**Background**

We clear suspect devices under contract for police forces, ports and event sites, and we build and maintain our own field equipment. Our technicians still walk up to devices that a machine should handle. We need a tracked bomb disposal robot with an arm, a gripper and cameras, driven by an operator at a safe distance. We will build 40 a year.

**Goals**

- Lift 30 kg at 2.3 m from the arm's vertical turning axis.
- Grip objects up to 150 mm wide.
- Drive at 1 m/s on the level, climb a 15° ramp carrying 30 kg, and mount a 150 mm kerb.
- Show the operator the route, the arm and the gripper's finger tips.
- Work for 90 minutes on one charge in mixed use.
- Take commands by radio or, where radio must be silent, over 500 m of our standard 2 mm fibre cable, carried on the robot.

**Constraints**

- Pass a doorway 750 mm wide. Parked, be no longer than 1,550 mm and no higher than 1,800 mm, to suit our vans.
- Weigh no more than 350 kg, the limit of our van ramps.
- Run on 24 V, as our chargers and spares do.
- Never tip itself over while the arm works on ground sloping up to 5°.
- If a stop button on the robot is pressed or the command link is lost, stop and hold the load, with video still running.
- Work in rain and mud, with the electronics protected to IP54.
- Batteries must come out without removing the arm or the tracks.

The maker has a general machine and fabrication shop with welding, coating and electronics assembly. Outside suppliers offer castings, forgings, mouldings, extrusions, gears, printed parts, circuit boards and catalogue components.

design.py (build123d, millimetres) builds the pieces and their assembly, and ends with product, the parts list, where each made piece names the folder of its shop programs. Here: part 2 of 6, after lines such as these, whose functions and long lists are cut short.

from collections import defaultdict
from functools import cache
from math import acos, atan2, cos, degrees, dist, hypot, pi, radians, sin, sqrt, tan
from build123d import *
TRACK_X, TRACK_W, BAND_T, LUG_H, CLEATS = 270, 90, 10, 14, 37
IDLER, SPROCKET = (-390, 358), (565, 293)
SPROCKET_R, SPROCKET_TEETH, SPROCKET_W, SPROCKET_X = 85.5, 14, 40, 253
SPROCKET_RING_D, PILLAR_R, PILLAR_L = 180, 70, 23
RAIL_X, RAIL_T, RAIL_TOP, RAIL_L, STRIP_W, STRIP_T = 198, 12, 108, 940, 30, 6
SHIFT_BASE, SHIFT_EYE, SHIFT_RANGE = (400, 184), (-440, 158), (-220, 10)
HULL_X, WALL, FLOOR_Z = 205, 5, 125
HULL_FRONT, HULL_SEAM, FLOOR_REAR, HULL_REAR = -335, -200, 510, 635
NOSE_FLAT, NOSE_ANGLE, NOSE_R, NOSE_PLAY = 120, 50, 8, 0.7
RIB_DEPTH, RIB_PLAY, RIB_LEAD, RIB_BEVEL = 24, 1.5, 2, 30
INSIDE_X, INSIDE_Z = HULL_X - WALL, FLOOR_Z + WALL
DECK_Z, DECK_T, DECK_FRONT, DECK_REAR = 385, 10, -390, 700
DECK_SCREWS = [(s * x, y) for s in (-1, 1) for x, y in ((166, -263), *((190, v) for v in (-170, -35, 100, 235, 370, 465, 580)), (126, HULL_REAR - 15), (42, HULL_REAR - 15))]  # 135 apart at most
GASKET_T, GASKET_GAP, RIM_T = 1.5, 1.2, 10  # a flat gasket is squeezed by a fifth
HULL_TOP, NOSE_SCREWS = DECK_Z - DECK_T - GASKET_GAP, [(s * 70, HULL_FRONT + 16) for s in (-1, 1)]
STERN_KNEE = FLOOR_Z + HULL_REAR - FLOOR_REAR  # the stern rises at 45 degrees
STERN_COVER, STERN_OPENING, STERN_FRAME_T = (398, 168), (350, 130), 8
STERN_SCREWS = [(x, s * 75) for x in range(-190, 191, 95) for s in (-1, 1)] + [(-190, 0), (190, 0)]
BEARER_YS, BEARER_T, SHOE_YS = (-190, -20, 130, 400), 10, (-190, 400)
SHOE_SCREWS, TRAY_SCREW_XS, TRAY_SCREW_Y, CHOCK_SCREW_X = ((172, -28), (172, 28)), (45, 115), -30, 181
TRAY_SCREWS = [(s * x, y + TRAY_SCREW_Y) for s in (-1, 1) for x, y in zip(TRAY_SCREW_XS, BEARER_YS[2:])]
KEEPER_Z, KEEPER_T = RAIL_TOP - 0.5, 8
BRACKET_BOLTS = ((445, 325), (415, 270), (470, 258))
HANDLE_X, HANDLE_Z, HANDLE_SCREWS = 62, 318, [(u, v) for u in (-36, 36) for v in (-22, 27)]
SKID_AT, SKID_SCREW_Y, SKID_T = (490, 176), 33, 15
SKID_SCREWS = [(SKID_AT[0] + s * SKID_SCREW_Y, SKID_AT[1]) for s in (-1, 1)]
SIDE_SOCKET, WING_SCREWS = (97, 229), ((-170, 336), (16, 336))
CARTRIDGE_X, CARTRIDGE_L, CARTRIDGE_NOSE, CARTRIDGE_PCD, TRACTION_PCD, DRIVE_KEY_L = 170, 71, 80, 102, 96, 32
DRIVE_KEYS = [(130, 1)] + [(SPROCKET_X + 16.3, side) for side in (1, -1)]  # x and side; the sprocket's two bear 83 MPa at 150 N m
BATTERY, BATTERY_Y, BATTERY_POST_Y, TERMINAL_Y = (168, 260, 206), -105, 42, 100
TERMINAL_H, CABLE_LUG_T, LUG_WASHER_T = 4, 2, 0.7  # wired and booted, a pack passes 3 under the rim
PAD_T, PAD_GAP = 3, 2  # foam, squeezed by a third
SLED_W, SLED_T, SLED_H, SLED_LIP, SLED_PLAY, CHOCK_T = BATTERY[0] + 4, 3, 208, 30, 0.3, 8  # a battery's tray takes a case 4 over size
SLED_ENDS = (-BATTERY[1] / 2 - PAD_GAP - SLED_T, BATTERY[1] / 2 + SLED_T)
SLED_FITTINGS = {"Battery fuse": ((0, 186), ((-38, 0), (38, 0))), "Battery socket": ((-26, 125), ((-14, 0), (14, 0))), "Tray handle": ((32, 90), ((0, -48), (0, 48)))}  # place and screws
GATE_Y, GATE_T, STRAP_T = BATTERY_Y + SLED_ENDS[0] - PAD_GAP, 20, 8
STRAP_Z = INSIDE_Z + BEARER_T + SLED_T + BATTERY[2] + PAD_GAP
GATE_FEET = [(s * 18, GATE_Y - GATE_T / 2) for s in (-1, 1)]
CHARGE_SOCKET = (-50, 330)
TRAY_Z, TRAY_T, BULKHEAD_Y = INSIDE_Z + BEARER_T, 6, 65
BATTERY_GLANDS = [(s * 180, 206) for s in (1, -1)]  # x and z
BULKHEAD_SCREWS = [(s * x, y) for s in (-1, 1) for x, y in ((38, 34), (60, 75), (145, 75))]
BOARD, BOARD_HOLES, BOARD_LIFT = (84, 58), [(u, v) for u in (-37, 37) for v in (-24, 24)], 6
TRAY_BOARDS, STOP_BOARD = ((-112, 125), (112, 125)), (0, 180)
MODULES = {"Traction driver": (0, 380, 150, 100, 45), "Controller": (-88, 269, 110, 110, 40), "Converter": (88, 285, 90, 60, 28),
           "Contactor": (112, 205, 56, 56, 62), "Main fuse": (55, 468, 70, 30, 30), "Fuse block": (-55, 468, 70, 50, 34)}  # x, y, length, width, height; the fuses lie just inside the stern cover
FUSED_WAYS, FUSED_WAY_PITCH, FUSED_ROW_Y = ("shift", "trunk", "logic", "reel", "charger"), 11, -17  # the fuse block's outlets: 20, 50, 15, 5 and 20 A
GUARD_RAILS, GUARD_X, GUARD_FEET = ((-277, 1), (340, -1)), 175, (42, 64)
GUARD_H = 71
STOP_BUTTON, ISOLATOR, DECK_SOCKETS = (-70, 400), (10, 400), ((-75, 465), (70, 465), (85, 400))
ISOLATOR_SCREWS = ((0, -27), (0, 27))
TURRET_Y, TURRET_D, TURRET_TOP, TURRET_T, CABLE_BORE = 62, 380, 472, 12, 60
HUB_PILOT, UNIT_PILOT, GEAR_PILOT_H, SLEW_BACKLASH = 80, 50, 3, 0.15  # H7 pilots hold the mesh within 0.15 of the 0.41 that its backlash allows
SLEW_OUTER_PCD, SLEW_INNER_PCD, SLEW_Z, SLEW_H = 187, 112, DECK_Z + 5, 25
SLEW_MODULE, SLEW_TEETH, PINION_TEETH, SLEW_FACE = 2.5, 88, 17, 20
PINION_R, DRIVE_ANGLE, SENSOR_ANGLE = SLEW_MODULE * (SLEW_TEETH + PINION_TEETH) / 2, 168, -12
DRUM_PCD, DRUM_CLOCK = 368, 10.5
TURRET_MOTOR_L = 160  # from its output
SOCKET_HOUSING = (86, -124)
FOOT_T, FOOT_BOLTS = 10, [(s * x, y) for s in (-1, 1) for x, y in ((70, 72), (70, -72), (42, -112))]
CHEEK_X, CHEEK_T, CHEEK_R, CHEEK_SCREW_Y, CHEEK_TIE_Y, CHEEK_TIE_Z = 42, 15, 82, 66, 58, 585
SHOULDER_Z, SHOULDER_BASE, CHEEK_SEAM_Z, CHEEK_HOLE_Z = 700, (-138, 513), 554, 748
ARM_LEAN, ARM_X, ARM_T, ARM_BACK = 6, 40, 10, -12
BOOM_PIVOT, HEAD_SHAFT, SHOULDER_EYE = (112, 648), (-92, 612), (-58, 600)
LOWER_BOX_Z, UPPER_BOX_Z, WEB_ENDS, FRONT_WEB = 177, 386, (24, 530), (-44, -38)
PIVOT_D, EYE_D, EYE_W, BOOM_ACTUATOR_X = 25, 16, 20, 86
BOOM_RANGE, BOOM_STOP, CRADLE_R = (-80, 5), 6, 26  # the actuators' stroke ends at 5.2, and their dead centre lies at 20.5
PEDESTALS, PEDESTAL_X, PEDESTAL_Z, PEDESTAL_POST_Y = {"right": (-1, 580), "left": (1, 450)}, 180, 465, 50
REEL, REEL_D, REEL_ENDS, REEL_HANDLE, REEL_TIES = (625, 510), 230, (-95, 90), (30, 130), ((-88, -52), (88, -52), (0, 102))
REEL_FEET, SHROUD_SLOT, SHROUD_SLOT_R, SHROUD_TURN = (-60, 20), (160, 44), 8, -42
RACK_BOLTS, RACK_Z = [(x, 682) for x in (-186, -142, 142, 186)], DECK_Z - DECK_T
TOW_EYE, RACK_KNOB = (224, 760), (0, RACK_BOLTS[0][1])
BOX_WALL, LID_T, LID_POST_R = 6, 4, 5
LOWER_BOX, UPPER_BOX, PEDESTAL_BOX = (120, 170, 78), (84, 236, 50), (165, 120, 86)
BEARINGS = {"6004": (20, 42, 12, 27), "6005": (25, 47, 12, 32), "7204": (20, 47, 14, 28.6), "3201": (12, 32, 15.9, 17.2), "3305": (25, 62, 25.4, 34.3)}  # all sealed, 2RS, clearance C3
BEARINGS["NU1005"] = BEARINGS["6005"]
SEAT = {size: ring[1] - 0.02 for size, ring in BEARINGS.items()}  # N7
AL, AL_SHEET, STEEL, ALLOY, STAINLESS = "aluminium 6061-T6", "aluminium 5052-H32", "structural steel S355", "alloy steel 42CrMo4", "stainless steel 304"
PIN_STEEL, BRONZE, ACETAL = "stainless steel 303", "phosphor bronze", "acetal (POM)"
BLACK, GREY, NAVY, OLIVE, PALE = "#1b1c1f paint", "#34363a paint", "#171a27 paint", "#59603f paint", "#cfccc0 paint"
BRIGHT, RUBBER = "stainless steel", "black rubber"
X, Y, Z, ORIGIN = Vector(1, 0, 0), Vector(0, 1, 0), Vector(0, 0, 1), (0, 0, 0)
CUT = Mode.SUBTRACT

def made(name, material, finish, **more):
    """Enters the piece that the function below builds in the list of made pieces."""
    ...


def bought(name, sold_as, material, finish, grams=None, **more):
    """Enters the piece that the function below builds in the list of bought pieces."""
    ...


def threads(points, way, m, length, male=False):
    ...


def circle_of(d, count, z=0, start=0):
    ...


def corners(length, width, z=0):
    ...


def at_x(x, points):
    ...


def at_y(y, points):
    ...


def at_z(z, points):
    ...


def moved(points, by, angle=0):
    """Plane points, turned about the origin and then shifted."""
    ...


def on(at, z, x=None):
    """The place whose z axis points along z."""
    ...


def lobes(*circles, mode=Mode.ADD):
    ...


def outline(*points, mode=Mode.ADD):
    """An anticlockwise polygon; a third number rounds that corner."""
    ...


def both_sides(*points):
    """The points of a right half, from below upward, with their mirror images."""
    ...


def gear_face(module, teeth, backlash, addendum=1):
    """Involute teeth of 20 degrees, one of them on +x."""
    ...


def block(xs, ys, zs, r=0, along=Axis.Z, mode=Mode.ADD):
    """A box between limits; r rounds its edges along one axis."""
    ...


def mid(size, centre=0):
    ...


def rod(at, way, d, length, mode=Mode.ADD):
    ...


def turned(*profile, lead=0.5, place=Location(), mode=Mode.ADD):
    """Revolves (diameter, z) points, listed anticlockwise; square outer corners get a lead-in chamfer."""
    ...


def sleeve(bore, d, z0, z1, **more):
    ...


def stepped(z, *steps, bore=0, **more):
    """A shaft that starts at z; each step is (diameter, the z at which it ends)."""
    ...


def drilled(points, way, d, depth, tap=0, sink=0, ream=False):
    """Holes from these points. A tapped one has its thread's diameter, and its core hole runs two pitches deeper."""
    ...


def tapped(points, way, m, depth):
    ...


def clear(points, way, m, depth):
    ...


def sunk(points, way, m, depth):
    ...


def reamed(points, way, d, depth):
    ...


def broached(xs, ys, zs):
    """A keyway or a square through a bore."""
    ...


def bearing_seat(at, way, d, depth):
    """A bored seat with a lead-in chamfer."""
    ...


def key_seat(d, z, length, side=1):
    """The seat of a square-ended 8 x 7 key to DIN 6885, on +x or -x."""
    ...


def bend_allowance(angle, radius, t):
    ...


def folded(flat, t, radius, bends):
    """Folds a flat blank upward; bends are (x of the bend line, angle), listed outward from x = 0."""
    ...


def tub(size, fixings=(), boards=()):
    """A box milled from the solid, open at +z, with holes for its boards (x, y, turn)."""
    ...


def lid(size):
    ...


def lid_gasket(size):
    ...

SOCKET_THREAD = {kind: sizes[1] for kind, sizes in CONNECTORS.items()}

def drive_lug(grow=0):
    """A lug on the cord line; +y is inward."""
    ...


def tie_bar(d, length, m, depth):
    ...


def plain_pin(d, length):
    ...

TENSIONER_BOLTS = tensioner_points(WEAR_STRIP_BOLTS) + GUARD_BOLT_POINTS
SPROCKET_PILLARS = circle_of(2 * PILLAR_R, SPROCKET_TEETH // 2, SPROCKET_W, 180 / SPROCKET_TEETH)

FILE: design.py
@made("Sprocket", "aluminium 7075-T6", BLACK)
def make_sprocket():
    with BuildPart() as sprocket:
        with BuildSketch():
            Circle(SPROCKET_R - BAND_T / 2)
            add([drive_lug(0.6).moved(Rot(0, 0, 360 * i / SPROCKET_TEETH) * Location((SPROCKET_R, 0), 90)) for i in range(SPROCKET_TEETH)], mode=CUT)
            for i in range(6):  # windows between the spokes
                lobes(*((*p, 6.5) for p in moved([(33, 0), (49, -13), (49, 13)], (0, 0), 60 * i + 30)), mode=CUT)
        extrude(amount=SPROCKET_W)
        rod((0, 0, 33), Z, 120, SPROCKET_W, CUT)
        reamed([(0, 0, 33)], -Z, PIVOT_D, 33)
        broached((-15.8, 15.8), mid(8), (0, 33))
        tapped(SPROCKET_PILLARS, -Z, 5, 12)
    return sprocket.part


@made("Sprocket ring", AL, GREY)
def make_sprocket_ring():
    with BuildPart() as ring:
        sleeve(122, SPROCKET_RING_D, 0, 8, lead=0)
        sunk(at_z(8, SPROCKET_PILLARS), -Z, 5, 8)
    return ring.part


TRACTION_BOLTS, BEARING_CAP_SCREWS, BEARING_CAP_T = circle_of(TRACTION_PCD, 4, start=45), circle_of(70, 6), 10
OUTBOARD_SEAT = CARTRIDGE_L - BEARINGS["3305"][2]


@made("Bearing cartridge", AL, BLACK)
def make_bearing_cartridge():  # at the tensioner's relief the 3305 carries 9.8 of its static 20.4 kN, and the 6005 4.4 of 6.55
    inboard, outboard, nose = SEAT["6005"], SEAT["3305"], CARTRIDGE_NOSE - 0.2
    with BuildPart() as cartridge:
        turned((inboard, 0), (118, 0), (118, 30), (nose, 30), (nose, CARTRIDGE_L), (outboard, CARTRIDGE_L), (outboard, OUTBOARD_SEAT),
               (54, OUTBOARD_SEAT), (54, OUTBOARD_SEAT - 2), (41, OUTBOARD_SEAT - 2), (41, 12), (inboard, 12))
        tapped(circle_of(CARTRIDGE_PCD, 4, 30), -Z, 8, 18)
        tapped(TRACTION_BOLTS, Z, 8, 18)
        tapped(at_z(CARTRIDGE_L, BEARING_CAP_SCREWS), -Z, 4, 12)
    return cartridge.part


@made("Bearing cap", AL, BLACK)
def make_bearing_cap():  # it shuts the outboard bearing in, which then locates the shaft both ways, and carries the seal
    with BuildPart() as cap:
        turned((54, 0), (CARTRIDGE_NOSE - 0.2, 0), (CARTRIDGE_NOSE - 0.2, BEARING_CAP_T), (SEAT["6005"], BEARING_CAP_T), (SEAT["6005"], 2), (54, 2), lead=0.3)
        sunk(at_z(BEARING_CAP_T, BEARING_CAP_SCREWS), -Z, 4, BEARING_CAP_T)
    return cap.part


@made("Drive shaft", ALLOY, "blackened steel")
def make_drive_shaft():
    end = SPROCKET_X + 32.6
    with BuildPart() as shaft:
        stepped(105, (24.98, CARTRIDGE_X), (25.01, CARTRIDGE_X + 12), (30, CARTRIDGE_X + OUTBOARD_SEAT), (25.01, CARTRIDGE_X + CARTRIDGE_L), (24.98, end))
        for x, side in DRIVE_KEYS:
            key_seat(PIVOT_D, x, DRIVE_KEY_L, side)
        tapped([(0, 0, end)], -Z, 8, 16)
    return shaft.part


@bought("Shaft seal", "radial shaft seal 30x47x7 AS, double lip", "rubber NBR", RUBBER, 14)
def make_shaft_seal():
    with BuildPart() as seal:
        turned((29.8, 1), (34, 1), (34, 5), (43, 5), (43, 0), (47, 0), (47, 7), (29.8, 7), lead=0)
    return seal.part


TRACTION_UNIT = "right-angle traction gear motor 24 V 700 W, gearbox 23:1, 130 rpm, 48 N m (150 peak), with spring brake and encoder"


@bought("Traction motor", TRACTION_UNIT, "aluminium", BLACK, 7200)
def make_traction_motor():
    with BuildPart() as motor:
        block(mid(100), mid(100), (-76, 0), 14)
        stepped(50, (66, 62), (100, 220), (90, 262), (44, 280), lead=2, place=on((0, 0, -50), X))
        turned((0, -70), (44.2, -70), (44.2, -6), (40.1, -6), (40.1, 0), (0, 0), lead=0, mode=CUT)
        clear(TRACTION_BOLTS, -Z, 8, 76)
    return motor.part


@bought("Traction motor hub", TRACTION_UNIT, "steel", "steel", 500)
def make_traction_motor_hub():
    with BuildPart() as hub:
        stepped(-69.9, (44.1, -6.1), (40, -1), bore=PIVOT_D, lead=0)
        broached((0, 15.8), mid(8), (-70, 0))
    return hub.part


@made("Actuator bracket", AL, BLACK)
def make_actuator_bracket():
    with BuildPart() as bracket:
        with BuildSketch(Plane.YZ):
            lobes((443, 286, 62), (*SHIFT_BASE, 28))
        extrude(amount=15)
        clear(at_x(15, BRACKET_BOLTS), -X, 8, 15)
        reamed(at_x(15, [SHIFT_BASE]), -X, PIVOT_D, 15)
    return bracket.part


@made("Actuator stud", ALLOY, "zinc steel")
def make_actuator_stud():
    eye = TRACK_X - HULL_X
    with BuildPart() as stud:
        stepped(0.2, (24.98, 15), (38, eye - 40), (30, eye - 10.2), (EYE_D - 0.03, eye + 10.2))
        tapped([(0, 0, 0.2)], Z, 12, 24)
        tapped([(0, 0, eye + 10.2)], -Z, 8, 15)
    return stud.part


@made("Stern skid", ACETAL, "#c9c5b4 plastic")
def make_stern_skid():  # it fends a wandering track off the hull's side
    with BuildPart() as skid:
        with BuildSketch(Plane.YZ):
            with Locations(SKID_AT):
                outline(*both_sides((SKID_SCREW_Y + 12, -36, 16), (SKID_SCREW_Y + 12, 12, 8), (SKID_SCREW_Y - 9, 12, 6), (SKID_SCREW_Y - 14, -8, 6)))
        extrude(amount=SKID_T)
        clear(at_x(SKID_T, SKID_SCREWS), -X, 8, SKID_T)
    return skid.part


@made("Slide shoe", ACETAL, "#c9c5b4 plastic")
def make_slide_shoe():
    with BuildPart() as shoe:
        block((158, 214), mid(100), (KEEPER_Z, FLOOR_Z), 4)
        block((RAIL_X + RAIL_T / 2 + 8 - STRIP_W - 0.2, 215), mid(100), (0, RAIL_TOP + STRIP_T), mode=CUT)
        clear(at_z(KEEPER_Z, SHOE_SCREWS), Z, 8, FLOOR_Z - KEEPER_Z)
    return shoe.part


@made("Shoe keeper", BRONZE, "bronze")
def make_shoe_keeper():
    with BuildPart() as keeper:
        block((158, RAIL_X - 2), mid(100), (-KEEPER_T, 0), 4)
        clear(at_z(0, SHOE_SCREWS), -Z, 8, KEEPER_T)
    return keeper.part


# Hull
def hull_plan(inset=0, side=HULL_X, rear=HULL_REAR):
    """The hull's outline in plan."""
    r, half = NOSE_R + WALL, tan(radians(NOSE_ANGLE / 2))
    x = NOSE_FLAT + (r - inset) * half
    shoulder = HULL_FRONT + inset + (side - inset - x) * tan(radians(NOSE_ANGLE))
    return both_sides((x, HULL_FRONT + inset, max(r - inset, NOSE_R)), (side - inset, shoulder, max(r - inset, NOSE_R)), (side - inset, rear - inset))


def nose_blank():
    """Half the length of the nose's blank, and its bends."""
    r, turn = NOSE_R + WALL, 90 - NOSE_ANGLE
    first, second = hull_plan(side=HULL_X - NOSE_PLAY)[:2]
    backs = [r * tan(radians(a / 2)) for a in (NOSE_ANGLE, turn)]
    a, b = (bend_allowance(angle, NOSE_R, WALL) for angle in (NOSE_ANGLE, turn))
    wing = NOSE_FLAT + a + dist(first[:2], second[:2]) - sum(backs)
    return wing + b + HULL_SEAM - NOSE_PLAY - second[1] - backs[1], [(s * x, angle) for s in (-1, 1) for x, angle in ((NOSE_FLAT + a / 2, NOSE_ANGLE), (wing + b / 2, turn))]


NOSE_FOLD = dict(t=WALL, radius=NOSE_R, bends=nose_blank()[1])


def nose_flat():
    with BuildSketch() as flat:
        outline(*both_sides((nose_blank()[0], INSIDE_Z), (nose_blank()[0], HULL_TOP - NOSE_PLAY)))
    return flat.face()


@made("Hull nose", AL_SHEET, NAVY)
def make_hull_nose():  # the batteries' door; its seams are lapped but not sealed, and vent them
    with BuildPart() as nose:
        folded(nose_flat(), **NOSE_FOLD)
        for s in (-1, 1):
            clear(at_z(0, moved(HANDLE_SCREWS, (s * HANDLE_X, HANDLE_Z))), Z, 5, WALL)
    return nose.part


def rib_edge(side):
    """y and z of the edge at which a nose rib's bevel starts."""
    return HULL_FRONT + WALL + RIB_DEPTH, RIM_T / 2 + side * (RIM_T / 2 - RIB_LEAD)


def nose_rib(side, bevel):
    """A rib across the nose; its rear edge is bevelled on the side that slides in over the floor or under the rim."""
    x, y, r = hull_plan(WALL)[0]
    with BuildSketch() as plan:
        outline(*both_sides((x, y, r), (x + RIB_DEPTH / tan(radians(NOSE_ANGLE)), y + RIB_DEPTH, 3)))
    extrude(plan.sketch, RIM_T)
    if bevel:
        edge = Location((0, *rib_edge(side)), (-side * RIB_BEVEL, 0, 0))
        add(Solid.make_box(2 * HULL_X, 20, 5, Plane((-HULL_X, -10, min(0, 5 * side)))).moved(edge), mode=CUT)


@made("Nose rib", AL_SHEET, NAVY)
def make_nose_rib(bevel=True):
    with BuildPart() as rib:
        nose_rib(-1, bevel)
        tapped(at_z(RIM_T, NOSE_SCREWS), -Z, 8, RIM_T)
    return rib.part


@made("Upper nose rib", AL_SHEET, NAVY)
def make_upper_nose_rib(bevel=True):  # the tips of the deck's two front screws bolt it
    with BuildPart() as rib:
        nose_rib(1, bevel)
        drilled(at_z(RIM_T, NOSE_SCREWS), -Z, 8.4, RIM_T, sink=10)
    return rib.part


@made("Hull floor", AL_SHEET, NAVY)
def make_hull_floor():
    with BuildPart() as floor:
        with BuildSketch():
            outline(*hull_plan(rear=FLOOR_REAR))
        extrude(amount=WALL)
        clear([(s * x, y + v, WALL) for s in (-1, 1) for y in SHOE_YS for x, v in SHOE_SCREWS], -Z, 8, WALL)
        clear(at_z(WALL, [(0, BATTERY_POST_Y), *GATE_FEET, *NOSE_SCREWS]), -Z, 8, WALL)
    return floor.part


@made("Hull side", AL_SHEET, NAVY)
def make_hull_side():
    with BuildPart() as side:
        with BuildSketch(Plane.YZ):
            outline((HULL_SEAM, INSIDE_Z), (FLOOR_REAR + WALL, INSIDE_Z), (HULL_REAR, STERN_KNEE), (HULL_REAR, HULL_TOP), (HULL_SEAM, HULL_TOP))
        extrude(amount=WALL)
        rod((0, *SPROCKET), X, CARTRIDGE_NOSE + 0.2, WALL, CUT)
        clear(at_x(WALL, [*moved(circle_of(CARTRIDGE_PCD, 4), SPROCKET), *BRACKET_BOLTS, *TENSIONER_BOLTS, *SKID_SCREWS]), -X, 8, WALL)
        clear(at_x(WALL, [SHIFT_BASE]), -X, 12, WALL)
        tapped(at_x(WALL, [SIDE_SOCKET]), -X, 16, WALL)
        tapped(at_x(WALL, WING_SCREWS), -X, 6, WALL)
    return side.part


@bought("Wing screw", "wing screw DIN 316 M6x10", STAINLESS, BRIGHT, 9, threads=threads([ORIGIN], -Z, 6, 10, True))
def make_wing_screw():  # for accessories
    with BuildPart() as screw:
        turned((0, -10), (6, -10), (6, 0), (13, 0), (10, 8), (0, 8))
        with BuildSketch(Plane.XZ):
            for s in (-1, 1):
                lobes((s * 3, 4, 2.5), (s * 11, 11, 5))
        extrude(amount=1.2, both=True)
    return screw.part


@made("Hull back", AL_SHEET, NAVY)
def make_hull_back():
    with BuildPart() as back:
        block(mid(2 * INSIDE_X), (-WALL, 0), (STERN_KNEE, HULL_TOP))
        tapped(at_y(0, [CHARGE_SOCKET]), -Y, 16, WALL)
    return back.part


@made("Stern frame", AL_SHEET, NAVY)
def make_stern_frame():
    length = (HULL_REAR - FLOOR_REAR - 2 * WALL) * sqrt(2) + 2 * (LID_T + GASKET_GAP)
    with BuildPart() as frame:
        block(mid(2 * INSIDE_X), mid(length), (-STERN_FRAME_T, 0))
        block(*map(mid, STERN_OPENING), (-STERN_FRAME_T, 0), 8, mode=CUT)
        tapped(at_z(0, STERN_SCREWS), -Z, 5, STERN_FRAME_T)
    return frame.part


@made("Stern gasket", "rubber EPDM", RUBBER)
def make_stern_gasket():
    with BuildPart() as gasket:
        block(*map(mid, STERN_COVER), (0, GASKET_T), 3)
        block(*map(mid, STERN_OPENING), (0, GASKET_T), 8, mode=CUT)
        clear(at_z(GASKET_T, STERN_SCREWS), -Z, 5, GASKET_T)
    return gasket.part


@made("Stern cover", AL_SHEET, NAVY)
def make_stern_cover():
    with BuildPart() as cover:
        block(*map(mid, STERN_COVER), (0, LID_T), 3)
        sunk(at_z(LID_T, STERN_SCREWS), -Z, 5, LID_T)
    return cover.part


@made("Hull rim", AL_SHEET, NAVY)
def make_hull_rim():
    first, second, _ = hull_plan(WALL, HULL_X - 2 * NOSE_PLAY)[:3]
    with BuildPart() as rim:
        with BuildSketch():
            outline(*both_sides(first, second, (second[0], HULL_SEAM), (INSIDE_X, HULL_SEAM + 10), (INSIDE_X, HULL_REAR - WALL)))
            outline(*hull_plan(26), mode=CUT)
        extrude(amount=-RIM_T)
        tapped(at_z(0, DECK_SCREWS + NOSE_SCREWS), -Z, 8, RIM_T)
    return rim.part


@made("Floor bearer", AL_SHEET, NAVY)
def make_floor_bearer():
    with BuildPart() as bearer:
        block(mid(376), mid(84), (0, BEARER_T), 5)
        tapped([(s * x, y, BEARER_T) for s in (-1, 1) for x, y in SHOE_SCREWS], -Z, 8, BEARER_T)
        tapped([(s * x, TRAY_SCREW_Y, BEARER_T) for s in (-1, 1) for x in TRAY_SCREW_XS], -Z, 6, BEARER_T)
        tapped([(s * CHOCK_SCREW_X, 0, BEARER_T) for s in (-1, 1)], -Z, 6, BEARER_T)
    return bearer.part


@made("Bulkhead", AL_SHEET, NAVY)
def make_bulkhead():  # shuts the vented battery bay off from the electronics
    with BuildPart() as bulkhead:
        block(mid(2 * INSIDE_X), mid(WALL), (0, HULL_TOP - RIM_T - INSIDE_Z))
        block(mid(2 * (HULL_X - 26)), mid(WALL), (0, HULL_TOP - WALL - INSIDE_Z))
        tapped([(x, -WALL / 2, z - INSIDE_Z) for x, z in BATTERY_GLANDS], Y, 16, WALL)
    return bulkhead.part


def bulkhead_flange_plan(reach):
    """It passes ahead of the turret's cable bore, and leaves the trunk the rear of it."""
    return both_sides((48, 18, 8), (48, 58), (reach, 58), (reach, 84), (32, 84), (32, BULKHEAD_Y + WALL / 2))


@made("Bulkhead flange", AL_SHEET, NAVY)
def make_bulkhead_flange():
    with BuildPart() as flange:
        with BuildSketch():
            outline(*bulkhead_flange_plan(HULL_X - 26))
        extrude(amount=-WALL)
        tapped(at_z(0, BULKHEAD_SCREWS), -Z, 6, WALL)
    return flange.part


@bought("Cable gland", "sealed cable gland M16, cable 5 to 10", "plastic", "black plastic", 8, threads=threads([ORIGIN], -Z, 16, 6, True))
def make_cable_gland():
    with BuildPart() as gland:
        stepped(-6, (16, 0), (20, 22), lead=1)
        with BuildSketch():
            RegularPolygon(11, 6, major_radius=False)
        extrude(amount=5)
        rod(-Z * 6, Z, 8, 28, CUT)
    return gland.part


@made("Deck gasket", "rubber EPDM", RUBBER)
def make_deck_gasket():
    with BuildPart() as gasket:
        with BuildSketch():
            outline(*hull_plan())
            outline(*hull_plan(26), mode=CUT)
            outline(*bulkhead_flange_plan(HULL_X - 20))
        extrude(amount=GASKET_T)
        clear(at_z(GASKET_T, DECK_SCREWS + NOSE_SCREWS), -Z, 8, GASKET_T)
        clear(at_z(GASKET_T, BULKHEAD_SCREWS), -Z, 6, GASKET_T)
        clear([(s * SLEW_OUTER_PCD / 2, TURRET_Y, GASKET_T) for s in (-1, 1)], -Z, 8, GASKET_T)  # for the tips of two slewing screws
    return gasket.part


GUARD_SCREWS = [(s * (GUARD_X + 5), y + way * v) for y, way in GUARD_RAILS for s in (-1, 1) for v in GUARD_FEET]
PEDESTAL_SCREWS = [(s * (PEDESTAL_X - 14), y + v * PEDESTAL_POST_Y) for s, y in PEDESTALS.values() for v in (-1, 1)]
REEL_SCREWS = [(x, y) for x in (REEL_ENDS[0] - 5, REEL_ENDS[1] + 5) for y in REEL_FEET]
REEL_BOLTS = [(x, y) for x in (-119, 119) for y in (-70, 45)]


@made("Deck", AL, "#26292b paint")
def make_deck():
    with BuildPart() as deck:
        block(mid(2 * HULL_X), (DECK_FRONT, DECK_REAR), (-DECK_T, 0), 8)
        rod((0, TURRET_Y, 0), -Z, CABLE_BORE, DECK_T, CUT)
        sunk(at_z(0, DECK_SCREWS + NOSE_SCREWS), -Z, 8, DECK_T)
        sunk(at_z(0, BULKHEAD_SCREWS), -Z, 6, DECK_T)
        tapped(at_z(0, moved(circle_of(SLEW_OUTER_PCD, 12), (0, TURRET_Y)) + [*RACK_BOLTS, RACK_KNOB]), -Z, 8, DECK_T)
        sunk(at_z(-DECK_T, GUARD_SCREWS), Z, 5, DECK_T)
        tapped(at_z(0, moved(REEL_BOLTS, (0, REEL[0]))), -Z, 6, DECK_T)
        sunk(at_z(-DECK_T, PEDESTAL_SCREWS), Z, 8, DECK_T)
        tapped(at_z(0, DECK_SOCKETS), -Z, SOCKET_THREAD["signal"], DECK_T)
        tapped(at_z(0, [STOP_BUTTON]), -Z, 16, DECK_T)
        rod((*ISOLATOR, 0), -Z, 25, DECK_T, CUT)
        sunk(at_z(0, moved(ISOLATOR_SCREWS, ISOLATOR)), -Z, 5, DECK_T)
        clear([(x, DECK_FRONT + 18, 0) for x in (-150, -50, 50, 150)], -Z, 10, DECK_T)  # for accessories
    return deck.part


@made("Guard stay", STEEL, BLACK)
def make_guard_stay():
    with BuildPart() as stay:
        with BuildSketch(Plane.YZ):
            lobes((GUARD_FEET[0] - 10, 0, 0), (GUARD_FEET[1] + 22, 0, 0), (0, GUARD_H, 12))
        extrude(amount=5, both=True)
        clear([(5, 0, GUARD_H)], -X, 8, 10)
        tapped([(0, y, 0) for y in GUARD_FEET], Z, 5, 12)
    return stay.part


@made("Guard rail", AL, GREY)
def make_guard_rail():
    return tie_bar(18, 2 * GUARD_X, 8, 18)


@bought("Chest handle", "sprung chest handle 100 x 75, zinc plated", "steel", "#8d8f86 paint", 260)
def make_chest_handle():
    with BuildPart() as handle:
        block(mid(98), (-34, 38), (0, 3), 8)
        rod((-38, 8, 8), X, 15, 76)
        with BuildLine(Plane.XY.offset(9)) as bail:
            FilletPolyline((-30, 8), (-54, 8), (-54, -62), (54, -62), (54, 8), (30, 8), radius=12)
        with BuildSketch(Plane(bail.line @ 0, z_dir=bail.line % 0)):
            Circle(4.5)
        sweep()
        clear(at_z(0, HANDLE_SCREWS), Z, 5, 3)
    return handle.part


# Supply and electronics
TERMINALS = [(0, s * TERMINAL_Y, BATTERY[2] + TERMINAL_H) for s in (-1, 1)]

@bought("Battery", "sealed lead-acid battery 12 V 75 Ah, 210 high over its M6 inserts", "lead", "dark grey plastic", 24000, threads=threads(TERMINALS, -Z, 6, 11))
def make_battery():
    with BuildPart() as battery:
        block(mid(BATTERY[0]), mid(BATTERY[1]), (0, BATTERY[2]), 6)
        fillet(battery.faces().sort_by(Axis.Z)[0].edges(), 4)
        for p in TERMINALS:
            rod(p, -Z, 16, TERMINAL_H)
        drilled(TERMINALS, -Z, 6, 11)
    return battery.part


@bought("Cable lug", "tubular crimp lug 16 mm2, M6", "copper", "zinc steel", 8)
def make_cable_lug():  # its barrel hangs down beside the terminal
    with BuildPart() as lug:
        block((-6.5, 16), mid(12), (0, CABLE_LUG_T), 4)
        rod((12, 0, 0.5), X, 8.5, 16)
        drilled([ORIGIN], Z, 6.4, CABLE_LUG_T)
    return lug.part


@bought("Lug washer", "serrated safety washer 6.4 x 10 x 0.7", "spring steel", "zinc steel")
def make_lug_washer():
    with BuildPart() as washer:
        sleeve(6.4, 10, 0, LUG_WASHER_T, lead=0)
    return washer.part


@bought("Terminal boot", "flat insulating boot for a 16 mm battery terminal with its lug", "rubber EPDM", RUBBER, 5)
def make_terminal_boot():
    with BuildPart() as boot:
        with BuildSketch(Plane.XY.offset(-TERMINAL_H)):
            lobes((0, 0, 12), (28, -6.5, 0), (28, 6.5, 0))
        extrude(amount=TERMINAL_H + 7.7)
        rod(-Z * TERMINAL_H, Z, 15.6, TERMINAL_H + 6.2, CUT)
        block((0, 17), mid(12.4), (0, 6.2), mode=CUT)
        block((11, 28), mid(9), (-TERMINAL_H, 6.2), mode=CUT)
    return boot.part


SLED_BEND = bend_allowance(90, SLED_T, SLED_T)
SLED_FOLD = dict(t=SLED_T, radius=SLED_T, bends=[(end + s * (SLED_BEND / 2 - 2 * SLED_T), 90) for s, end in zip((-1, 1), SLED_ENDS)])


def battery_tray_flat():
    front, rear = (x + s * (SLED_BEND / 2 + height - 2 * SLED_T) for s, (x, _), height in zip((-1, 1), SLED_FOLD["bends"], (SLED_H, SLED_LIP)))
    with BuildSketch() as flat:
        with Locations(((front + rear) / 2, 0)):
            RectangleRounded(rear - front, SLED_W, 8)
    return flat.face()


@made("Battery tray", AL_SHEET, "aluminium")
def make_battery_tray():  # x runs to the robot's rear
    with BuildPart() as tray:
        folded(battery_tray_flat(), **SLED_FOLD)
        sunk([(SLED_ENDS[0] + SLED_T, -u, v) for at, screws in SLED_FITTINGS.values() for u, v in moved(screws, at)], -X, 4, SLED_T)
    return tray.part


def fitting_screws(name):
    return at_z(0, SLED_FITTINGS[name][1])


@bought("Battery fuse", "bolt-down fuse 150 A 32 V in a covered holder", "plastic", "black plastic", 70, threads=threads(fitting_screws("Battery fuse"), Z, 4, 9))
def make_battery_fuse():
    with BuildPart() as fuse:
        block(mid(90), mid(28), (0, 24), 5)
        drilled(fitting_screws("Battery fuse"), Z, 4, 9)
    return fuse.part


@bought("Battery socket", "two-pole battery connector 175 A, keyed, fixed half", "plastic", "grey plastic", 110, threads=threads(fitting_screws("Battery socket"), Z, 4, 9))
def make_battery_socket():
    with BuildPart() as socket:
        block(mid(54), (-30, 22), (0, 26), 3, Axis.Y)
        block(mid(46), (-30, -10), (4, 22), 2, Axis.Y, CUT)
        drilled(fitting_screws("Battery socket"), Z, 4, 9)
    return socket.part


@bought("Battery plug", "two-pole battery connector 175 A, keyed, cable half", "plastic", "grey plastic", 110)
def make_battery_plug():
    with BuildPart() as plug:
        block(mid(54), (-68, -30), (1, 26), 3, Axis.Y)
        block(mid(46), (-30, -11), (4, 22), 2, Axis.Y)
    return plug.part


@bought("Tray handle", "bow handle 10 x 96, M4", "aluminium", "aluminium", 35, threads=threads(fitting_screws("Tray handle"), Z, 4, 9))
def make_tray_handle():
    first, second = (Vector(p) for p in fitting_screws("Tray handle"))
    with BuildPart() as handle:
        with BuildLine():
            FilletPolyline(first, first + Z * 35, second + Z * 35, second, radius=12)
        with BuildSketch(Plane(first)):
            Circle(5)
        sweep()
        drilled((first, second), Z, 4, 9)
    return handle.part


@made("Battery post", AL, "aluminium")
def make_battery_post():
    top = STRAP_Z + STRAP_T - INSIDE_Z
    with BuildPart() as post:
        rod(ORIGIN, Z, 20, top)
        tapped([ORIGIN], Z, 8, 18)
        tapped([(0, 0, top)], -Z, 8, 18)
    return post.part


@made("Battery chock", AL_SHEET, "aluminium")
def make_battery_chock():
    x, y = SLED_W + SLED_PLAY, SLED_ENDS[1]
    with BuildPart() as chock:
        with BuildSketch():
            outline((x + 8, 12 - y, 2), (x + 18, 12 - y, 2), (x + 18, y + 20, 14), (x - 30, y + 20, 2), (x - 30, y, 2), (x, y), (x, 32 - y))
            with Locations((x, y)):
                Circle(4, mode=CUT)
        extrude(amount=CHOCK_T / 2, both=True)
        clear([(CHOCK_SCREW_X, y - BATTERY_Y, CHOCK_T / 2) for y in BEARER_YS[:2]], -Z, 6, CHOCK_T)
    return chock.part


@made("Battery strap", AL_SHEET, "aluminium")
def make_battery_strap():  # its fork slides in under the washer on the post, and it comes out with the gate
    y = BATTERY_POST_Y
    with BuildPart() as strap:
        with BuildSketch(Plane.XY.offset(STRAP_Z)):
            outline(*both_sides((30, GATE_Y - GATE_T, 3), (30, y + 16, 3), (15, y + 16), (10.3, y + 6), (10.3, y - 11, 8)))
        extrude(amount=STRAP_T)
        sunk(at_z(STRAP_Z + STRAP_T, GATE_FEET), -Z, 8, STRAP_T)
    return strap.part


@bought("Battery pad", "self-adhesive foam strip 60 x 3, cut to 200", "EPDM foam", RUBBER)
def make_battery_pad():
    with BuildPart() as pad:
        block(mid(60), mid(200), (0, PAD_T))
    return pad.part


@made("Battery gate", AL, "aluminium")
def make_battery_gate():
    with BuildPart() as gate:
        block(mid(60), (GATE_Y - GATE_T, GATE_Y), (INSIDE_Z, STRAP_Z))
        tapped(at_z(STRAP_Z, GATE_FEET), -Z, 8, 18)
        tapped(at_z(INSIDE_Z, GATE_FEET), Z, 8, 18)
    return gate.part


def module_screws(name, at=(0, 0)):
    return moved([(s * (MODULES[name][2] / 2 + 7), 0) for s in (-1, 1)], at)


@made("Electronics tray", AL_SHEET, "aluminium")
def make_electronics_tray():
    with BuildPart() as tray:
        block(mid(320), (80, 496), (0, TRAY_T), 10)
        clear(at_z(TRAY_T, TRAY_SCREWS), -Z, 6, TRAY_T)
        tapped([p for at in (*TRAY_BOARDS, STOP_BOARD) for p in at_z(TRAY_T, moved(BOARD_HOLES, at))], -Z, 3, TRAY_T)
        tapped([p for name, at in MODULES.items() for p in at_z(TRAY_T, module_screws(name, at))], -Z, 4, TRAY_T)
    return tray.part


def module(length, width, height):
    """A cased unit with two fixing ears and a row of terminals."""
    with BuildPart() as case:
        block(mid(length), mid(width), (0, height), 4)
        block(mid(length + 28), mid(20), (0, 5), 4)
        block(mid(length - 16), mid(12), (height, height + 8))
        clear([(s * (length / 2 + 7), 0, 0) for s in (-1, 1)], Z, 4, 5)
    return case.part


@bought("Traction driver", "dual motor driver 24 V, 2 x 100 A, with brake outputs and encoder inputs", "aluminium", "aluminium", 1100)
def make_traction_driver():
    return module(*MODULES["Traction driver"][2:])


@bought("Controller", "vehicle controller 24 V 10 W with inclinometer, battery gauge, video switch, 12 V outlets limited to 2 A and 0.5 s watchdog", "aluminium", GREY, 600)
def make_controller():
    return module(*MODULES["Controller"][2:])


@bought("Converter", "isolated dc converter 24 V to 12 V 8 A and 5 V 4 A", "aluminium", "aluminium", 280)
def make_converter():
    return module(*MODULES["Converter"][2:])


@bought("Contactor", "sealed dc contactor 200 A, coil 24 V, with mirror contact", "plastic", "black plastic", 430)
def make_contactor():
    return module(*MODULES["Contactor"][2:])


@bought("Main fuse", "slow bolt-down fuse 125 A 32 V in holder", "plastic", "black plastic", 110)
def make_main_fuse():
    return module(*MODULES["Main fuse"][2:])


@bought("Fuse block", "blade fuse block 32 V, three feeds and a negative bus, with fuses of 5, 15, 20, 20 and 50 A", "plastic", "black plastic", 140)
def make_fuse_block():
    length, width, height = MODULES["Fuse block"][2:]
    with BuildPart() as fuses:
        add(module(length, width, height))
        block(mid(len(FUSED_WAYS) * FUSED_WAY_PITCH), mid(12, FUSED_ROW_Y), (height, height + 8))
    return fuses.part


@bought("Radio", "radio modem and video transmitter with fibre converter 12 V 20 W", "aluminium", "aluminium", 520)
def make_radio():
    return module(120, 100, 28)


def bare_board():
    with BuildPart() as board:
        block(mid(BOARD[0]), mid(BOARD[1]), (0, 1.6))
        drilled(at_z(0, BOARD_HOLES), Z, 3.2, 1.6)
    return board.part


@made("Driver board", "FR4", "green")
def make_driver_board():
    return bare_board()


@made("Gripper driver board", "FR4", "green")
def make_gripper_driver_board():
    return bare_board()


@made("Reel driver board", "FR4", "green")
def make_reel_driver_board():
    return bare_board()


@made("Head driver board", "FR4", "green")
def make_head_driver_board():
    return bare_board()


# One layout, fused for its motors: the amperes of bridges a and b
BRIDGE_FUSES = {"Driver board": (10, 10), "Gripper driver board": (10, 3), "Reel driver board": (3, 1), "Head driver board": (1, 1)}
BOARD_KINDS = {"stop": "Stop board", "lower 2": "Gripper driver board", "upper 1": "Gripper driver board", "reel": "Reel driver board",
               "left head": "Head driver board", "right head": "Head driver board"}


@made("Stop board", "FR4", "green")
def make_stop_board():
    return bare_board()


@made("Board frame", ACETAL, "white plastic")
def make_board_frame():
    with BuildPart() as frame:
        with BuildSketch():
            outline(*both_sides((12, -16, 2), (12, -29), (42, -29), (42, -19), (28, -19, 2), (28, 19, 2), (42, 19), (42, 29), (12, 29), (12, 16, 2)))
            RectangleRounded(44, 24, 3, mode=CUT)
        extrude(amount=BOARD_LIFT)
        clear(at_z(BOARD_LIFT, BOARD_HOLES), -Z, 3, BOARD_LIFT)
    return frame.part


@bought("Stop button", "emergency stop button 16 mm, 30 mm head, twist release, 2 NC, sealed", "plastic", "#c0281e plastic", 40, threads=threads([ORIGIN], -Z, 16, 12, True))
def make_stop_button():
    with BuildPart() as button:
        stepped(-34, (14, -12), (16, 0), (24, 6), (14, 11), (30, 22), lead=1)
    return button.part


@bought("Isolator", "battery isolator switch 24 V 200 A with key, flanged, sealed", "plastic", "black plastic", 160, threads=threads(at_z(0, ISOLATOR_SCREWS), -Z, 5, 10))
def make_isolator():
    with BuildPart() as switch:
        with BuildSketch():
            lobes((*ISOLATOR_SCREWS[0], 8), (0, 0, 22), (*ISOLATOR_SCREWS[1], 8), (0, 0, 22))
        extrude(amount=-10)
        stepped(-34, (42, 0), (24.6, 26), lead=1)
        block(mid(23), mid(7), (26, 46), 3)
        for y in (-12, 12):
            rod((0, y, -34), -Z, 10, 16)
        drilled(at_z(0, ISOLATOR_SCREWS), -Z, 5, 10)
    return switch.part


# Turret
def crossed_roller_ring(inner, bore, race, outside, width, pcd, count, m):
    """One ring of a bolted crossed roller bearing; the rollers are drawn as a ridge on the inner one."""
    c, h = width / 2, width / 4
    with BuildPart() as ring:
        if inner:
            turned((bore, 0), (race - 0.5, 0), (race - 0.5, c - h), (race + 2 * h, c), (race - 0.5, c + h), (race - 0.5, width), (bore, width), lead=0)
            drilled(circle_of(pcd, count), Z, m, width)
        else:
            turned((race + 0.5, 0), (outside, 0), (outside, width), (race + 0.5, width), (race + 0.5, c + h - 0.4), (race + 2 * h + 0.1, c), (race + 0.5, c - h + 0.4), lead=0)
            clear(circle_of(pcd, count), Z, m, width)
    return ring.part


SLEW_UNIT = "bolted crossed roller bearing 90 x 210 x 25, static 76.8 kN"


@bought("Slewing outer ring", SLEW_UNIT, "bearing steel", "ground steel", 2950)
def make_slewing_outer_ring():
    return crossed_roller_ring(False, 90, 147.5, 210, SLEW_H, SLEW_OUTER_PCD, 12, 8)


@bought("Slewing inner ring", SLEW_UNIT, "bearing steel", "ground steel", 1950, threads=threads(circle_of(SLEW_INNER_PCD, 12, SLEW_H), -Z, 8, SLEW_H))
def make_slewing_inner_ring():
    return crossed_roller_ring(True, 90, 147.5, 210, SLEW_H, SLEW_INNER_PCD, 12, 8)


@made("Slewing seat", AL_SHEET, "aluminium")
def make_slewing_seat():
    with BuildPart() as seat:
        sleeve(162, 212, 0, SLEW_Z - DECK_Z, lead=0)
        clear(circle_of(SLEW_OUTER_PCD, 12), Z, 8, SLEW_Z - DECK_Z)
    return seat.part


@made("Slewing gear", "steel C45", "blackened steel")
def make_slewing_gear(teeth=True):
    with BuildPart() as gear:
        with BuildSketch(Plane.XY.offset(-GEAR_PILOT_H)):
            add(gear_face(SLEW_MODULE, SLEW_TEETH, SLEW_BACKLASH)) if teeth else Circle(SLEW_MODULE * (SLEW_TEETH + 2) / 2)
            Circle(82, mode=CUT)
        extrude(amount=SLEW_FACE + GEAR_PILOT_H)
        bearing_seat((0, 0, -GEAR_PILOT_H), Z, 210.02, GEAR_PILOT_H)  # it centres on the bearing's outer ring
        clear(circle_of(SLEW_OUTER_PCD, 12, SLEW_FACE), -Z, 8, SLEW_FACE)
    return gear.part


@made("Slewing pinion", ALLOY, "blackened steel")
def make_slewing_pinion(teeth=True):
    with BuildPart() as pinion:
        with BuildSketch():
            add(gear_face(SLEW_MODULE, PINION_TEETH, SLEW_BACKLASH)) if teeth else Circle(SLEW_MODULE * (PINION_TEETH + 2) / 2)
        extrude(amount=SLEW_FACE + 2)
        tip = SLEW_MODULE * (PINION_TEETH + 2)
        turned((tip - 4, 0), (tip + 2, 0), (tip + 2, 3), lead=0, mode=CUT)  # leads the teeth into mesh
        reamed([(0, 0, SLEW_FACE + 2)], -Z, 16, SLEW_FACE + 2)
        broached((0, 10.3), mid(5), (0, SLEW_FACE + 2))
    return pinion.part


HUB_H = TURRET_TOP - TURRET_T - SLEW_Z - SLEW_H


@made("Turret hub", AL, "aluminium")
def make_turret_hub():
    with BuildPart() as hub:
        stepped(-5, (89.98, 0), (134, HUB_H), (HUB_PILOT - 0.02, HUB_H + TURRET_T), bore=CABLE_BORE)
        clear(circle_of(SLEW_INNER_PCD, 12, HUB_H), -Z, 8, HUB_H)
    return hub.part


DRIVE_AT, SENSOR_AT = (moved([(PINION_R, 0)], (0, 0), a)[0] for a in (DRIVE_ANGLE, SENSOR_ANGLE))
DRIVE_BOLTS, SENSOR_SCREWS, SENSOR_COVER_SCREWS, HOUSING_SCREWS = corners(58, 58), circle_of(64, 2), circle_of(92, 4, start=45), ((0, -27), (0, 27))


@made("Turret plate", AL, BLACK)
def make_turret_plate():
    with BuildPart() as plate:
        sleeve(HUB_PILOT, TURRET_D, -TURRET_T, 0, lead=0)
        for p in at_z(0, (DRIVE_AT, SENSOR_AT)):
            rod(p, -Z, UNIT_PILOT, TURRET_T, CUT)
        rod((*SOCKET_HOUSING, 0), -Z, 20, TURRET_T, CUT)
        clear(circle_of(SLEW_INNER_PCD, 12), -Z, 8, TURRET_T)
        clear(circle_of(DRUM_PCD, 8, start=DRUM_CLOCK), -Z, 5, TURRET_T)
        tapped(at_z(0, FOOT_BOLTS), -Z, 10, TURRET_T)
        tapped(at_z(0, moved(DRIVE_BOLTS, DRIVE_AT)), -Z, 6, TURRET_T)
        tapped(at_z(0, moved(SENSOR_SCREWS, SENSOR_AT)), -Z, 4, TURRET_T)
        tapped(at_z(0, moved(SENSOR_COVER_SCREWS, SENSOR_AT) + moved(HOUSING_SCREWS, SOCKET_HOUSING)), -Z, 5, TURRET_T)
    return plate.part


@bought("Trunk grommet", "split cable grommet for a 60 hole, cable 12", "rubber EPDM", RUBBER, 35)
def make_trunk_grommet():
    with BuildPart() as grommet:
        turned((12, -3), (48, -3), (48, -TURRET_T), (CABLE_BORE + 1.4, -TURRET_T), (CABLE_BORE + 1.4, 0), (70, 0), (70, 4), (22, 4), (17, 16), (12, 16), lead=0)
    return grommet.part


@made("Turret drum", AL, BLACK)
def make_turret_drum():
    with BuildPart() as drum:
        sleeve(2 * DRUM_PCD - TURRET_D, TURRET_D, DECK_Z + 3 + TURRET_T - TURRET_TOP, 0, lead=0)
        tapped(circle_of(DRUM_PCD, 8, start=DRUM_CLOCK), -Z, 5, 12)
    return drum.part


TURRET_UNIT = "worm gear motor 24 V 100 W, planetary stage and two-start worm gearbox 300:1, 10 rpm, 58 N m, with spring brake"
SENSOR_UNIT = "absolute multi-turn RS-485 encoder 5 V, 54 mm, keyed shaft 16"


def pinion_shaft(top):
    foot = SLEW_Z + SLEW_H - TURRET_TOP
    with BuildPart() as shaft:
        stepped(foot + 0.4, (15.98, foot + SLEW_FACE + 2), (22, 6.1), (28, top - 0.1), lead=0)
        block((0, 10), mid(4.98), (foot + 2, foot + SLEW_FACE))
        rod((0, 0, foot), Z, 8, 16, CUT)
    return shaft.part


PINION_THREAD = threads([(0, 0, SLEW_Z + SLEW_H - TURRET_TOP + 0.4)], Z, 8, 15.6)


def pilot_and_bore(top):
    turned((0, -5), (UNIT_PILOT - 1, -5), (UNIT_PILOT - 0.02, -4.5), (UNIT_PILOT - 0.02, 0), (0, 0), lead=0)
    stepped(-5, (22.1, 6), (28.1, top), lead=0, mode=CUT)


@bought("Turret motor", TURRET_UNIT, "aluminium", BLACK, 2600)
def make_turret_motor():
    with BuildPart() as motor:
        block(mid(76), mid(76), (0, 60), 9)
        stepped(38, (54, 56), (60, 128), (54, TURRET_MOTOR_L - 6), (36, TURRET_MOTOR_L), lead=1.5, place=on((0, 0, 31), -Y))  # planetary stage, motor, brake, gland
        pilot_and_bore(50)
        clear(DRIVE_BOLTS, Z, 6, 60)
    return motor.part


@bought("Turret motor shaft", TURRET_UNIT, "steel", "steel", 350, threads=PINION_THREAD)
def make_turret_motor_shaft():
    return pinion_shaft(50)


@bought("Turret encoder", SENSOR_UNIT, "aluminium", "aluminium", 190)
def make_turret_encoder():
    with BuildPart() as encoder:
        stepped(0, (74, 4), (54, 30))
        pilot_and_bore(24)
        clear(SENSOR_SCREWS, Z, 4, 4)
    return encoder.part


@bought("Turret encoder shaft", SENSOR_UNIT, "steel", "steel", 160, threads=PINION_THREAD)
def make_turret_encoder_shaft():
    return pinion_shaft(24)


@made("Encoder cover", AL, BLACK)
def make_encoder_cover():
    with BuildPart() as cover:
        with BuildSketch() as octagon:
            RegularPolygon(53, 8, major_radius=False, rotation=22.5)
            fillet(octagon.vertices(), 8)
        extrude(amount=42)
        rod(ORIGIN, Z, 80, 38, CUT)
        clear(at_z(42, SENSOR_COVER_SCREWS), -Z, 5, 42)
        drilled([(0, 53, 20)], -Y, 8, 16)  # for the lead
    return cover.part


@bought("Lead grommet", "push-in cable grommet for an 8 hole, cable 5", "rubber EPDM", RUBBER, 2)
def make_lead_grommet():
    with BuildPart() as grommet:
        stepped(-10, (8.5, 0), (13, 3), bore=5, lead=0)
    return grommet.part


@made("Socket housing", AL, GREY)
def make_socket_housing():
    with BuildPart() as housing:
        with BuildSketch(Plane.XZ):
            outline(*both_sides((24, 0), (24, 40), (12, 52)))
        extrude(amount=33, both=True)
        block(mid(34), mid(42), (0, 34), 9, mode=CUT)
        clear(at_z(52, HOUSING_SCREWS), -Z, 5, 52)
    return housing.part


CHEEK_SCREWS = corners(2 * CHEEK_X + CHEEK_T, 2 * CHEEK_SCREW_Y)
CLEVIS_SCREWS = [(s * 21, SHOULDER_BASE[0], 0) for s in (-1, 1)]
FOOT_TOP, LOAD_PIN_SCREW = TURRET_TOP + FOOT_T, (-13, -17)


@made("Shoulder foot", STEEL, BLACK)
def make_shoulder_foot():
    with BuildPart() as foot:
        with BuildSketch():
            outline(*both_sides((36, -162, 6), (58, -122, 10), (58, -90, 4), (84, -86, 10), (84, -58, 8), (72, -50, 8), (72, 50, 8), (84, 58, 8), (84, 86, 10)))
            Circle(64, mode=CUT)
        extrude(amount=FOOT_T)
        clear(at_z(FOOT_T, FOOT_BOLTS), -Z, 10, FOOT_T)
        sunk(CHEEK_SCREWS + CLEVIS_SCREWS, Z, 8, FOOT_T)
    return foot.part


@made("Shoulder cheek", AL, BLACK)
def make_shoulder_cheek():
    foot = FOOT_TOP - SHOULDER_Z
    with BuildPart() as cheek:
        with BuildSketch(Plane.YZ):
            lobes((-CHEEK_R, foot, 0), (CHEEK_R, foot, 0), (0, 0, CHEEK_R))
        extrude(amount=CHEEK_T)
        rod(ORIGIN, X, PIVOT_D, 12, CUT)
        block((CHEEK_T - 0.8, CHEEK_T), mid(2 * CHEEK_R), mid(3, CHEEK_SEAM_Z - SHOULDER_Z), mode=CUT)
        drilled([(0, 0, CHEEK_HOLE_Z - SHOULDER_Z)], X, 8, CHEEK_T)
        clear([(0, s * CHEEK_TIE_Y, CHEEK_TIE_Z - SHOULDER_Z) for s in (-1, 1)], X, 12, CHEEK_T)
        tapped([(CHEEK_T / 2, s * CHEEK_SCREW_Y, foot) for s in (-1, 1)], Z, 8, 23)
    return cheek.part


@made("Cheek tie", AL, BLACK)
def make_cheek_tie():
    return tie_bar(28, 2 * CHEEK_X, 12, 24)


@made("Shoulder pin", PIN_STEEL, BRIGHT)
def make_shoulder_pin():
    with BuildPart() as pin:
        stepped(-CHEEK_X - 11.9, (PIVOT_D - 0.03, CHEEK_X + 11.9), lead=1)
    return pin.part


@made("Shoulder clevis", STEEL, BLACK)
def make_shoulder_clevis():
    foot = FOOT_TOP - SHOULDER_BASE[1]
    with BuildPart() as clevis:
        with BuildSketch(Plane.YZ):
            lobes((-20, foot, 0), (20, foot, 0), (0, 0, 20))
        extrude(amount=30, both=True)
        block(mid(EYE_W + 0.6), mid(42), (-20, 21), mode=CUT)
        reamed([(30, 0, 0)], -X, EYE_D, 60)
        tapped([(x, 0, foot) for x, _, _ in CLEVIS_SCREWS], Z, 8, 13)
        tapped(at_x(30, [LOAD_PIN_SCREW]), -X, 5, 11)
    return clevis.part


@bought("Load pin", "strain gauge load pin 16 x 60, 15 kN, with keeper flag and sealed RS-485 amplifier 5 V", "stainless steel", BRIGHT, 170)
def make_load_pin():  # it reads the shoulder actuator's thrust, moving or braked, and so the arm's moment
    with BuildPart() as pin:
        with BuildSketch(Plane.YZ.offset(30)):
            lobes((0, 0, 13), (*LOAD_PIN_SCREW, 6))
        extrude(amount=3)
        stepped(-30, (EYE_D - 0.03, 31), (24, 52), place=on(ORIGIN, X))
        rod((43, 0, 0), Z, 10, 22)
        clear(at_x(33, [LOAD_PIN_SCREW]), -X, 5, 3)
    return pin.part


# Lower arm
@made("Arm side", AL, BLACK)
def make_arm_side():
    with BuildPart() as side:
        with BuildSketch(Plane.YZ):
            lobes((0, 0, 50), (ARM_BACK + 20, 72, -20), (ARM_BACK + 50, 535, -50), (*BOOM_PIVOT, 27), (0, 650, 20), (*HEAD_SHAFT, 24))
            Circle(16, mode=CUT)
        extrude(amount=ARM_T)
        reamed(at_x(ARM_T, (BOOM_PIVOT, HEAD_SHAFT)), -X, PIVOT_D, ARM_T)
        reamed(at_x(ARM_T, [SHOULDER_EYE]), -X, EYE_D, ARM_T)
        tapped([(ARM_T / 2, HEAD_SHAFT[0] - 24, HEAD_SHAFT[1])], Y, 5, 13)
    return side.part


LOWER_BOX_FIXINGS, UPPER_BOX_FIXINGS = corners(36, 130), corners(36, 150)


@made("Arm web", AL, BLACK)
def make_arm_web():
    with BuildPart() as web:
        block(mid(2 * (ARM_X - ARM_T)), (ARM_BACK - ARM_T, ARM_BACK), WEB_ENDS)
        for z, fixings in ((LOWER_BOX_Z, LOWER_BOX_FIXINGS), (UPPER_BOX_Z, UPPER_BOX_FIXINGS)):
            tapped(at_y(ARM_BACK, moved(fixings, (0, z))), -Y, 5, ARM_T)
    return web.part


@made("Arm front web", AL, BLACK)
def make_arm_front_web():  # it closes the arm to a box from the head down through the neck: 21 MPa and 0.9 degrees of twist at the turret's peak torque
    with BuildPart() as web:
        block(mid(2 * (ARM_X - ARM_T)), FRONT_WEB, WEB_ENDS)
    return web.part


@made("Arm end web", AL, BLACK)
def make_arm_end_web():  # it shuts the box just above the pivot, where the sides are twice as wide as at the neck
    with BuildPart() as web:
        block(mid(2 * (ARM_X - ARM_T)), (FRONT_WEB[0], ARM_BACK), (WEB_ENDS[0] - 6, WEB_ENDS[0]))
        drilled([(s * 16, (FRONT_WEB[1] + ARM_BACK - ARM_T) / 2, WEB_ENDS[0]) for s in (-1, 1)], -Z, 6, 6)  # drains
    return web.part


@made("Boom stop", AL, BLACK)
def make_boom_stop():  # the cradle's toe lands on it
    with BuildPart() as stop:
        block(mid(2 * (ARM_X - ARM_T)), (-52, -22), (-CRADLE_R - 20, -CRADLE_R))
    return stop.part


@made("Eye pin", ALLOY, "zinc steel")
def make_eye_pin():
    return plain_pin(EYE_D, 2 * ARM_X)


@made("Boom pin", ALLOY, "zinc steel")
def make_boom_pin():
    return plain_pin(PIVOT_D, 2 * ARM_X)


CROSS_SHAFT_END = BOOM_ACTUATOR_X + EYE_W / 2 + 0.2


@made("Cross shaft", ALLOY, "blackened steel")
def make_cross_shaft():
    shoulder = BOOM_ACTUATOR_X - EYE_W / 2 - 0.2
    with BuildPart() as shaft:
        stepped(-CROSS_SHAFT_END, (EYE_D - 0.03, -shoulder), (PIVOT_D - 0.03, shoulder), (EYE_D - 0.03, CROSS_SHAFT_END))
        for s in (-1, 1):
            tapped([(0, 0, s * CROSS_SHAFT_END)], Z * -s, 8, 15)
    return shaft.part


LOWER_BOX_BOARDS, UPPER_BOX_BOARDS = ((0, -36, 0), (0, 36, 0)), ((0, -60, 90), (0, 60, 90))  # the upper breakers hang between their boards
LOWER_BOX_SOCKETS = {"turret motor": ((60, 22, 52), X, ""), "shoulder": ((60, -30, 52), X, ""), "arm link": ((-60, 22, 52), -X, "power"),
                     "turret encoder": ((-60, -30, 52), -X, ""), "arm trunk": ((0, -85, 54), -Y, "power")}
UPPER_LID_SOCKETS = {"right boom": ((14, 84), ""), "left boom": ((-14, 58), ""), "nose": ((14, 30), "hybrid"), "telescope": ((-14, -34), ""), "upper link": ((14, -72), "power")}
BREAKERS, ACCESSORY_SOCKET = {"Lower": ((-22, -58), (22, -58)), "Upper": ((-14, 0), (14, 0))}, (0, -34)


@made("Lower arm box", AL, BLACK)
def make_lower_arm_box():
    with BuildPart() as box:
        tub(LOWER_BOX, LOWER_BOX_FIXINGS, LOWER_BOX_BOARDS)
        for at, way, kind in LOWER_BOX_SOCKETS.values():
            tapped([at], -way, SOCKET_THREAD[kind], BOX_WALL + LID_POST_R)
    return box.part


@made("Lower arm gasket", "rubber EPDM", RUBBER)
def make_lower_arm_gasket():
    return lid_gasket(LOWER_BOX)


@made("Lower arm lid", AL_SHEET, BLACK)
def make_lower_arm_lid():
    with BuildPart() as cover:
        lid(LOWER_BOX)
        drilled(at_z(LID_T, BREAKERS["Lower"]), -Z, 10.4, LID_T)
        tapped(at_z(LID_T, [ACCESSORY_SOCKET]), -Z, 16, LID_T)
    return cover.part


@made("Upper arm box", AL, BLACK)
def make_upper_arm_box():
    with BuildPart() as box:
        tub(UPPER_BOX, UPPER_BOX_FIXINGS, UPPER_BOX_BOARDS)
    return box.part


@made("Upper arm gasket", "rubber EPDM", RUBBER)
def make_upper_arm_gasket():
    return lid_gasket(UPPER_BOX)


@made("Upper arm lid", AL_SHEET, BLACK)
def make_upper_arm_lid():
    with BuildPart() as cover:
        lid(UPPER_BOX)
        drilled(at_z(LID_T, BREAKERS["Upper"]), -Z, 10.4, LID_T)
        for at, kind in UPPER_LID_SOCKETS.values():
            tapped([(*at, LID_T)], -Z, SOCKET_THREAD[kind], LID_T)
    return cover.part
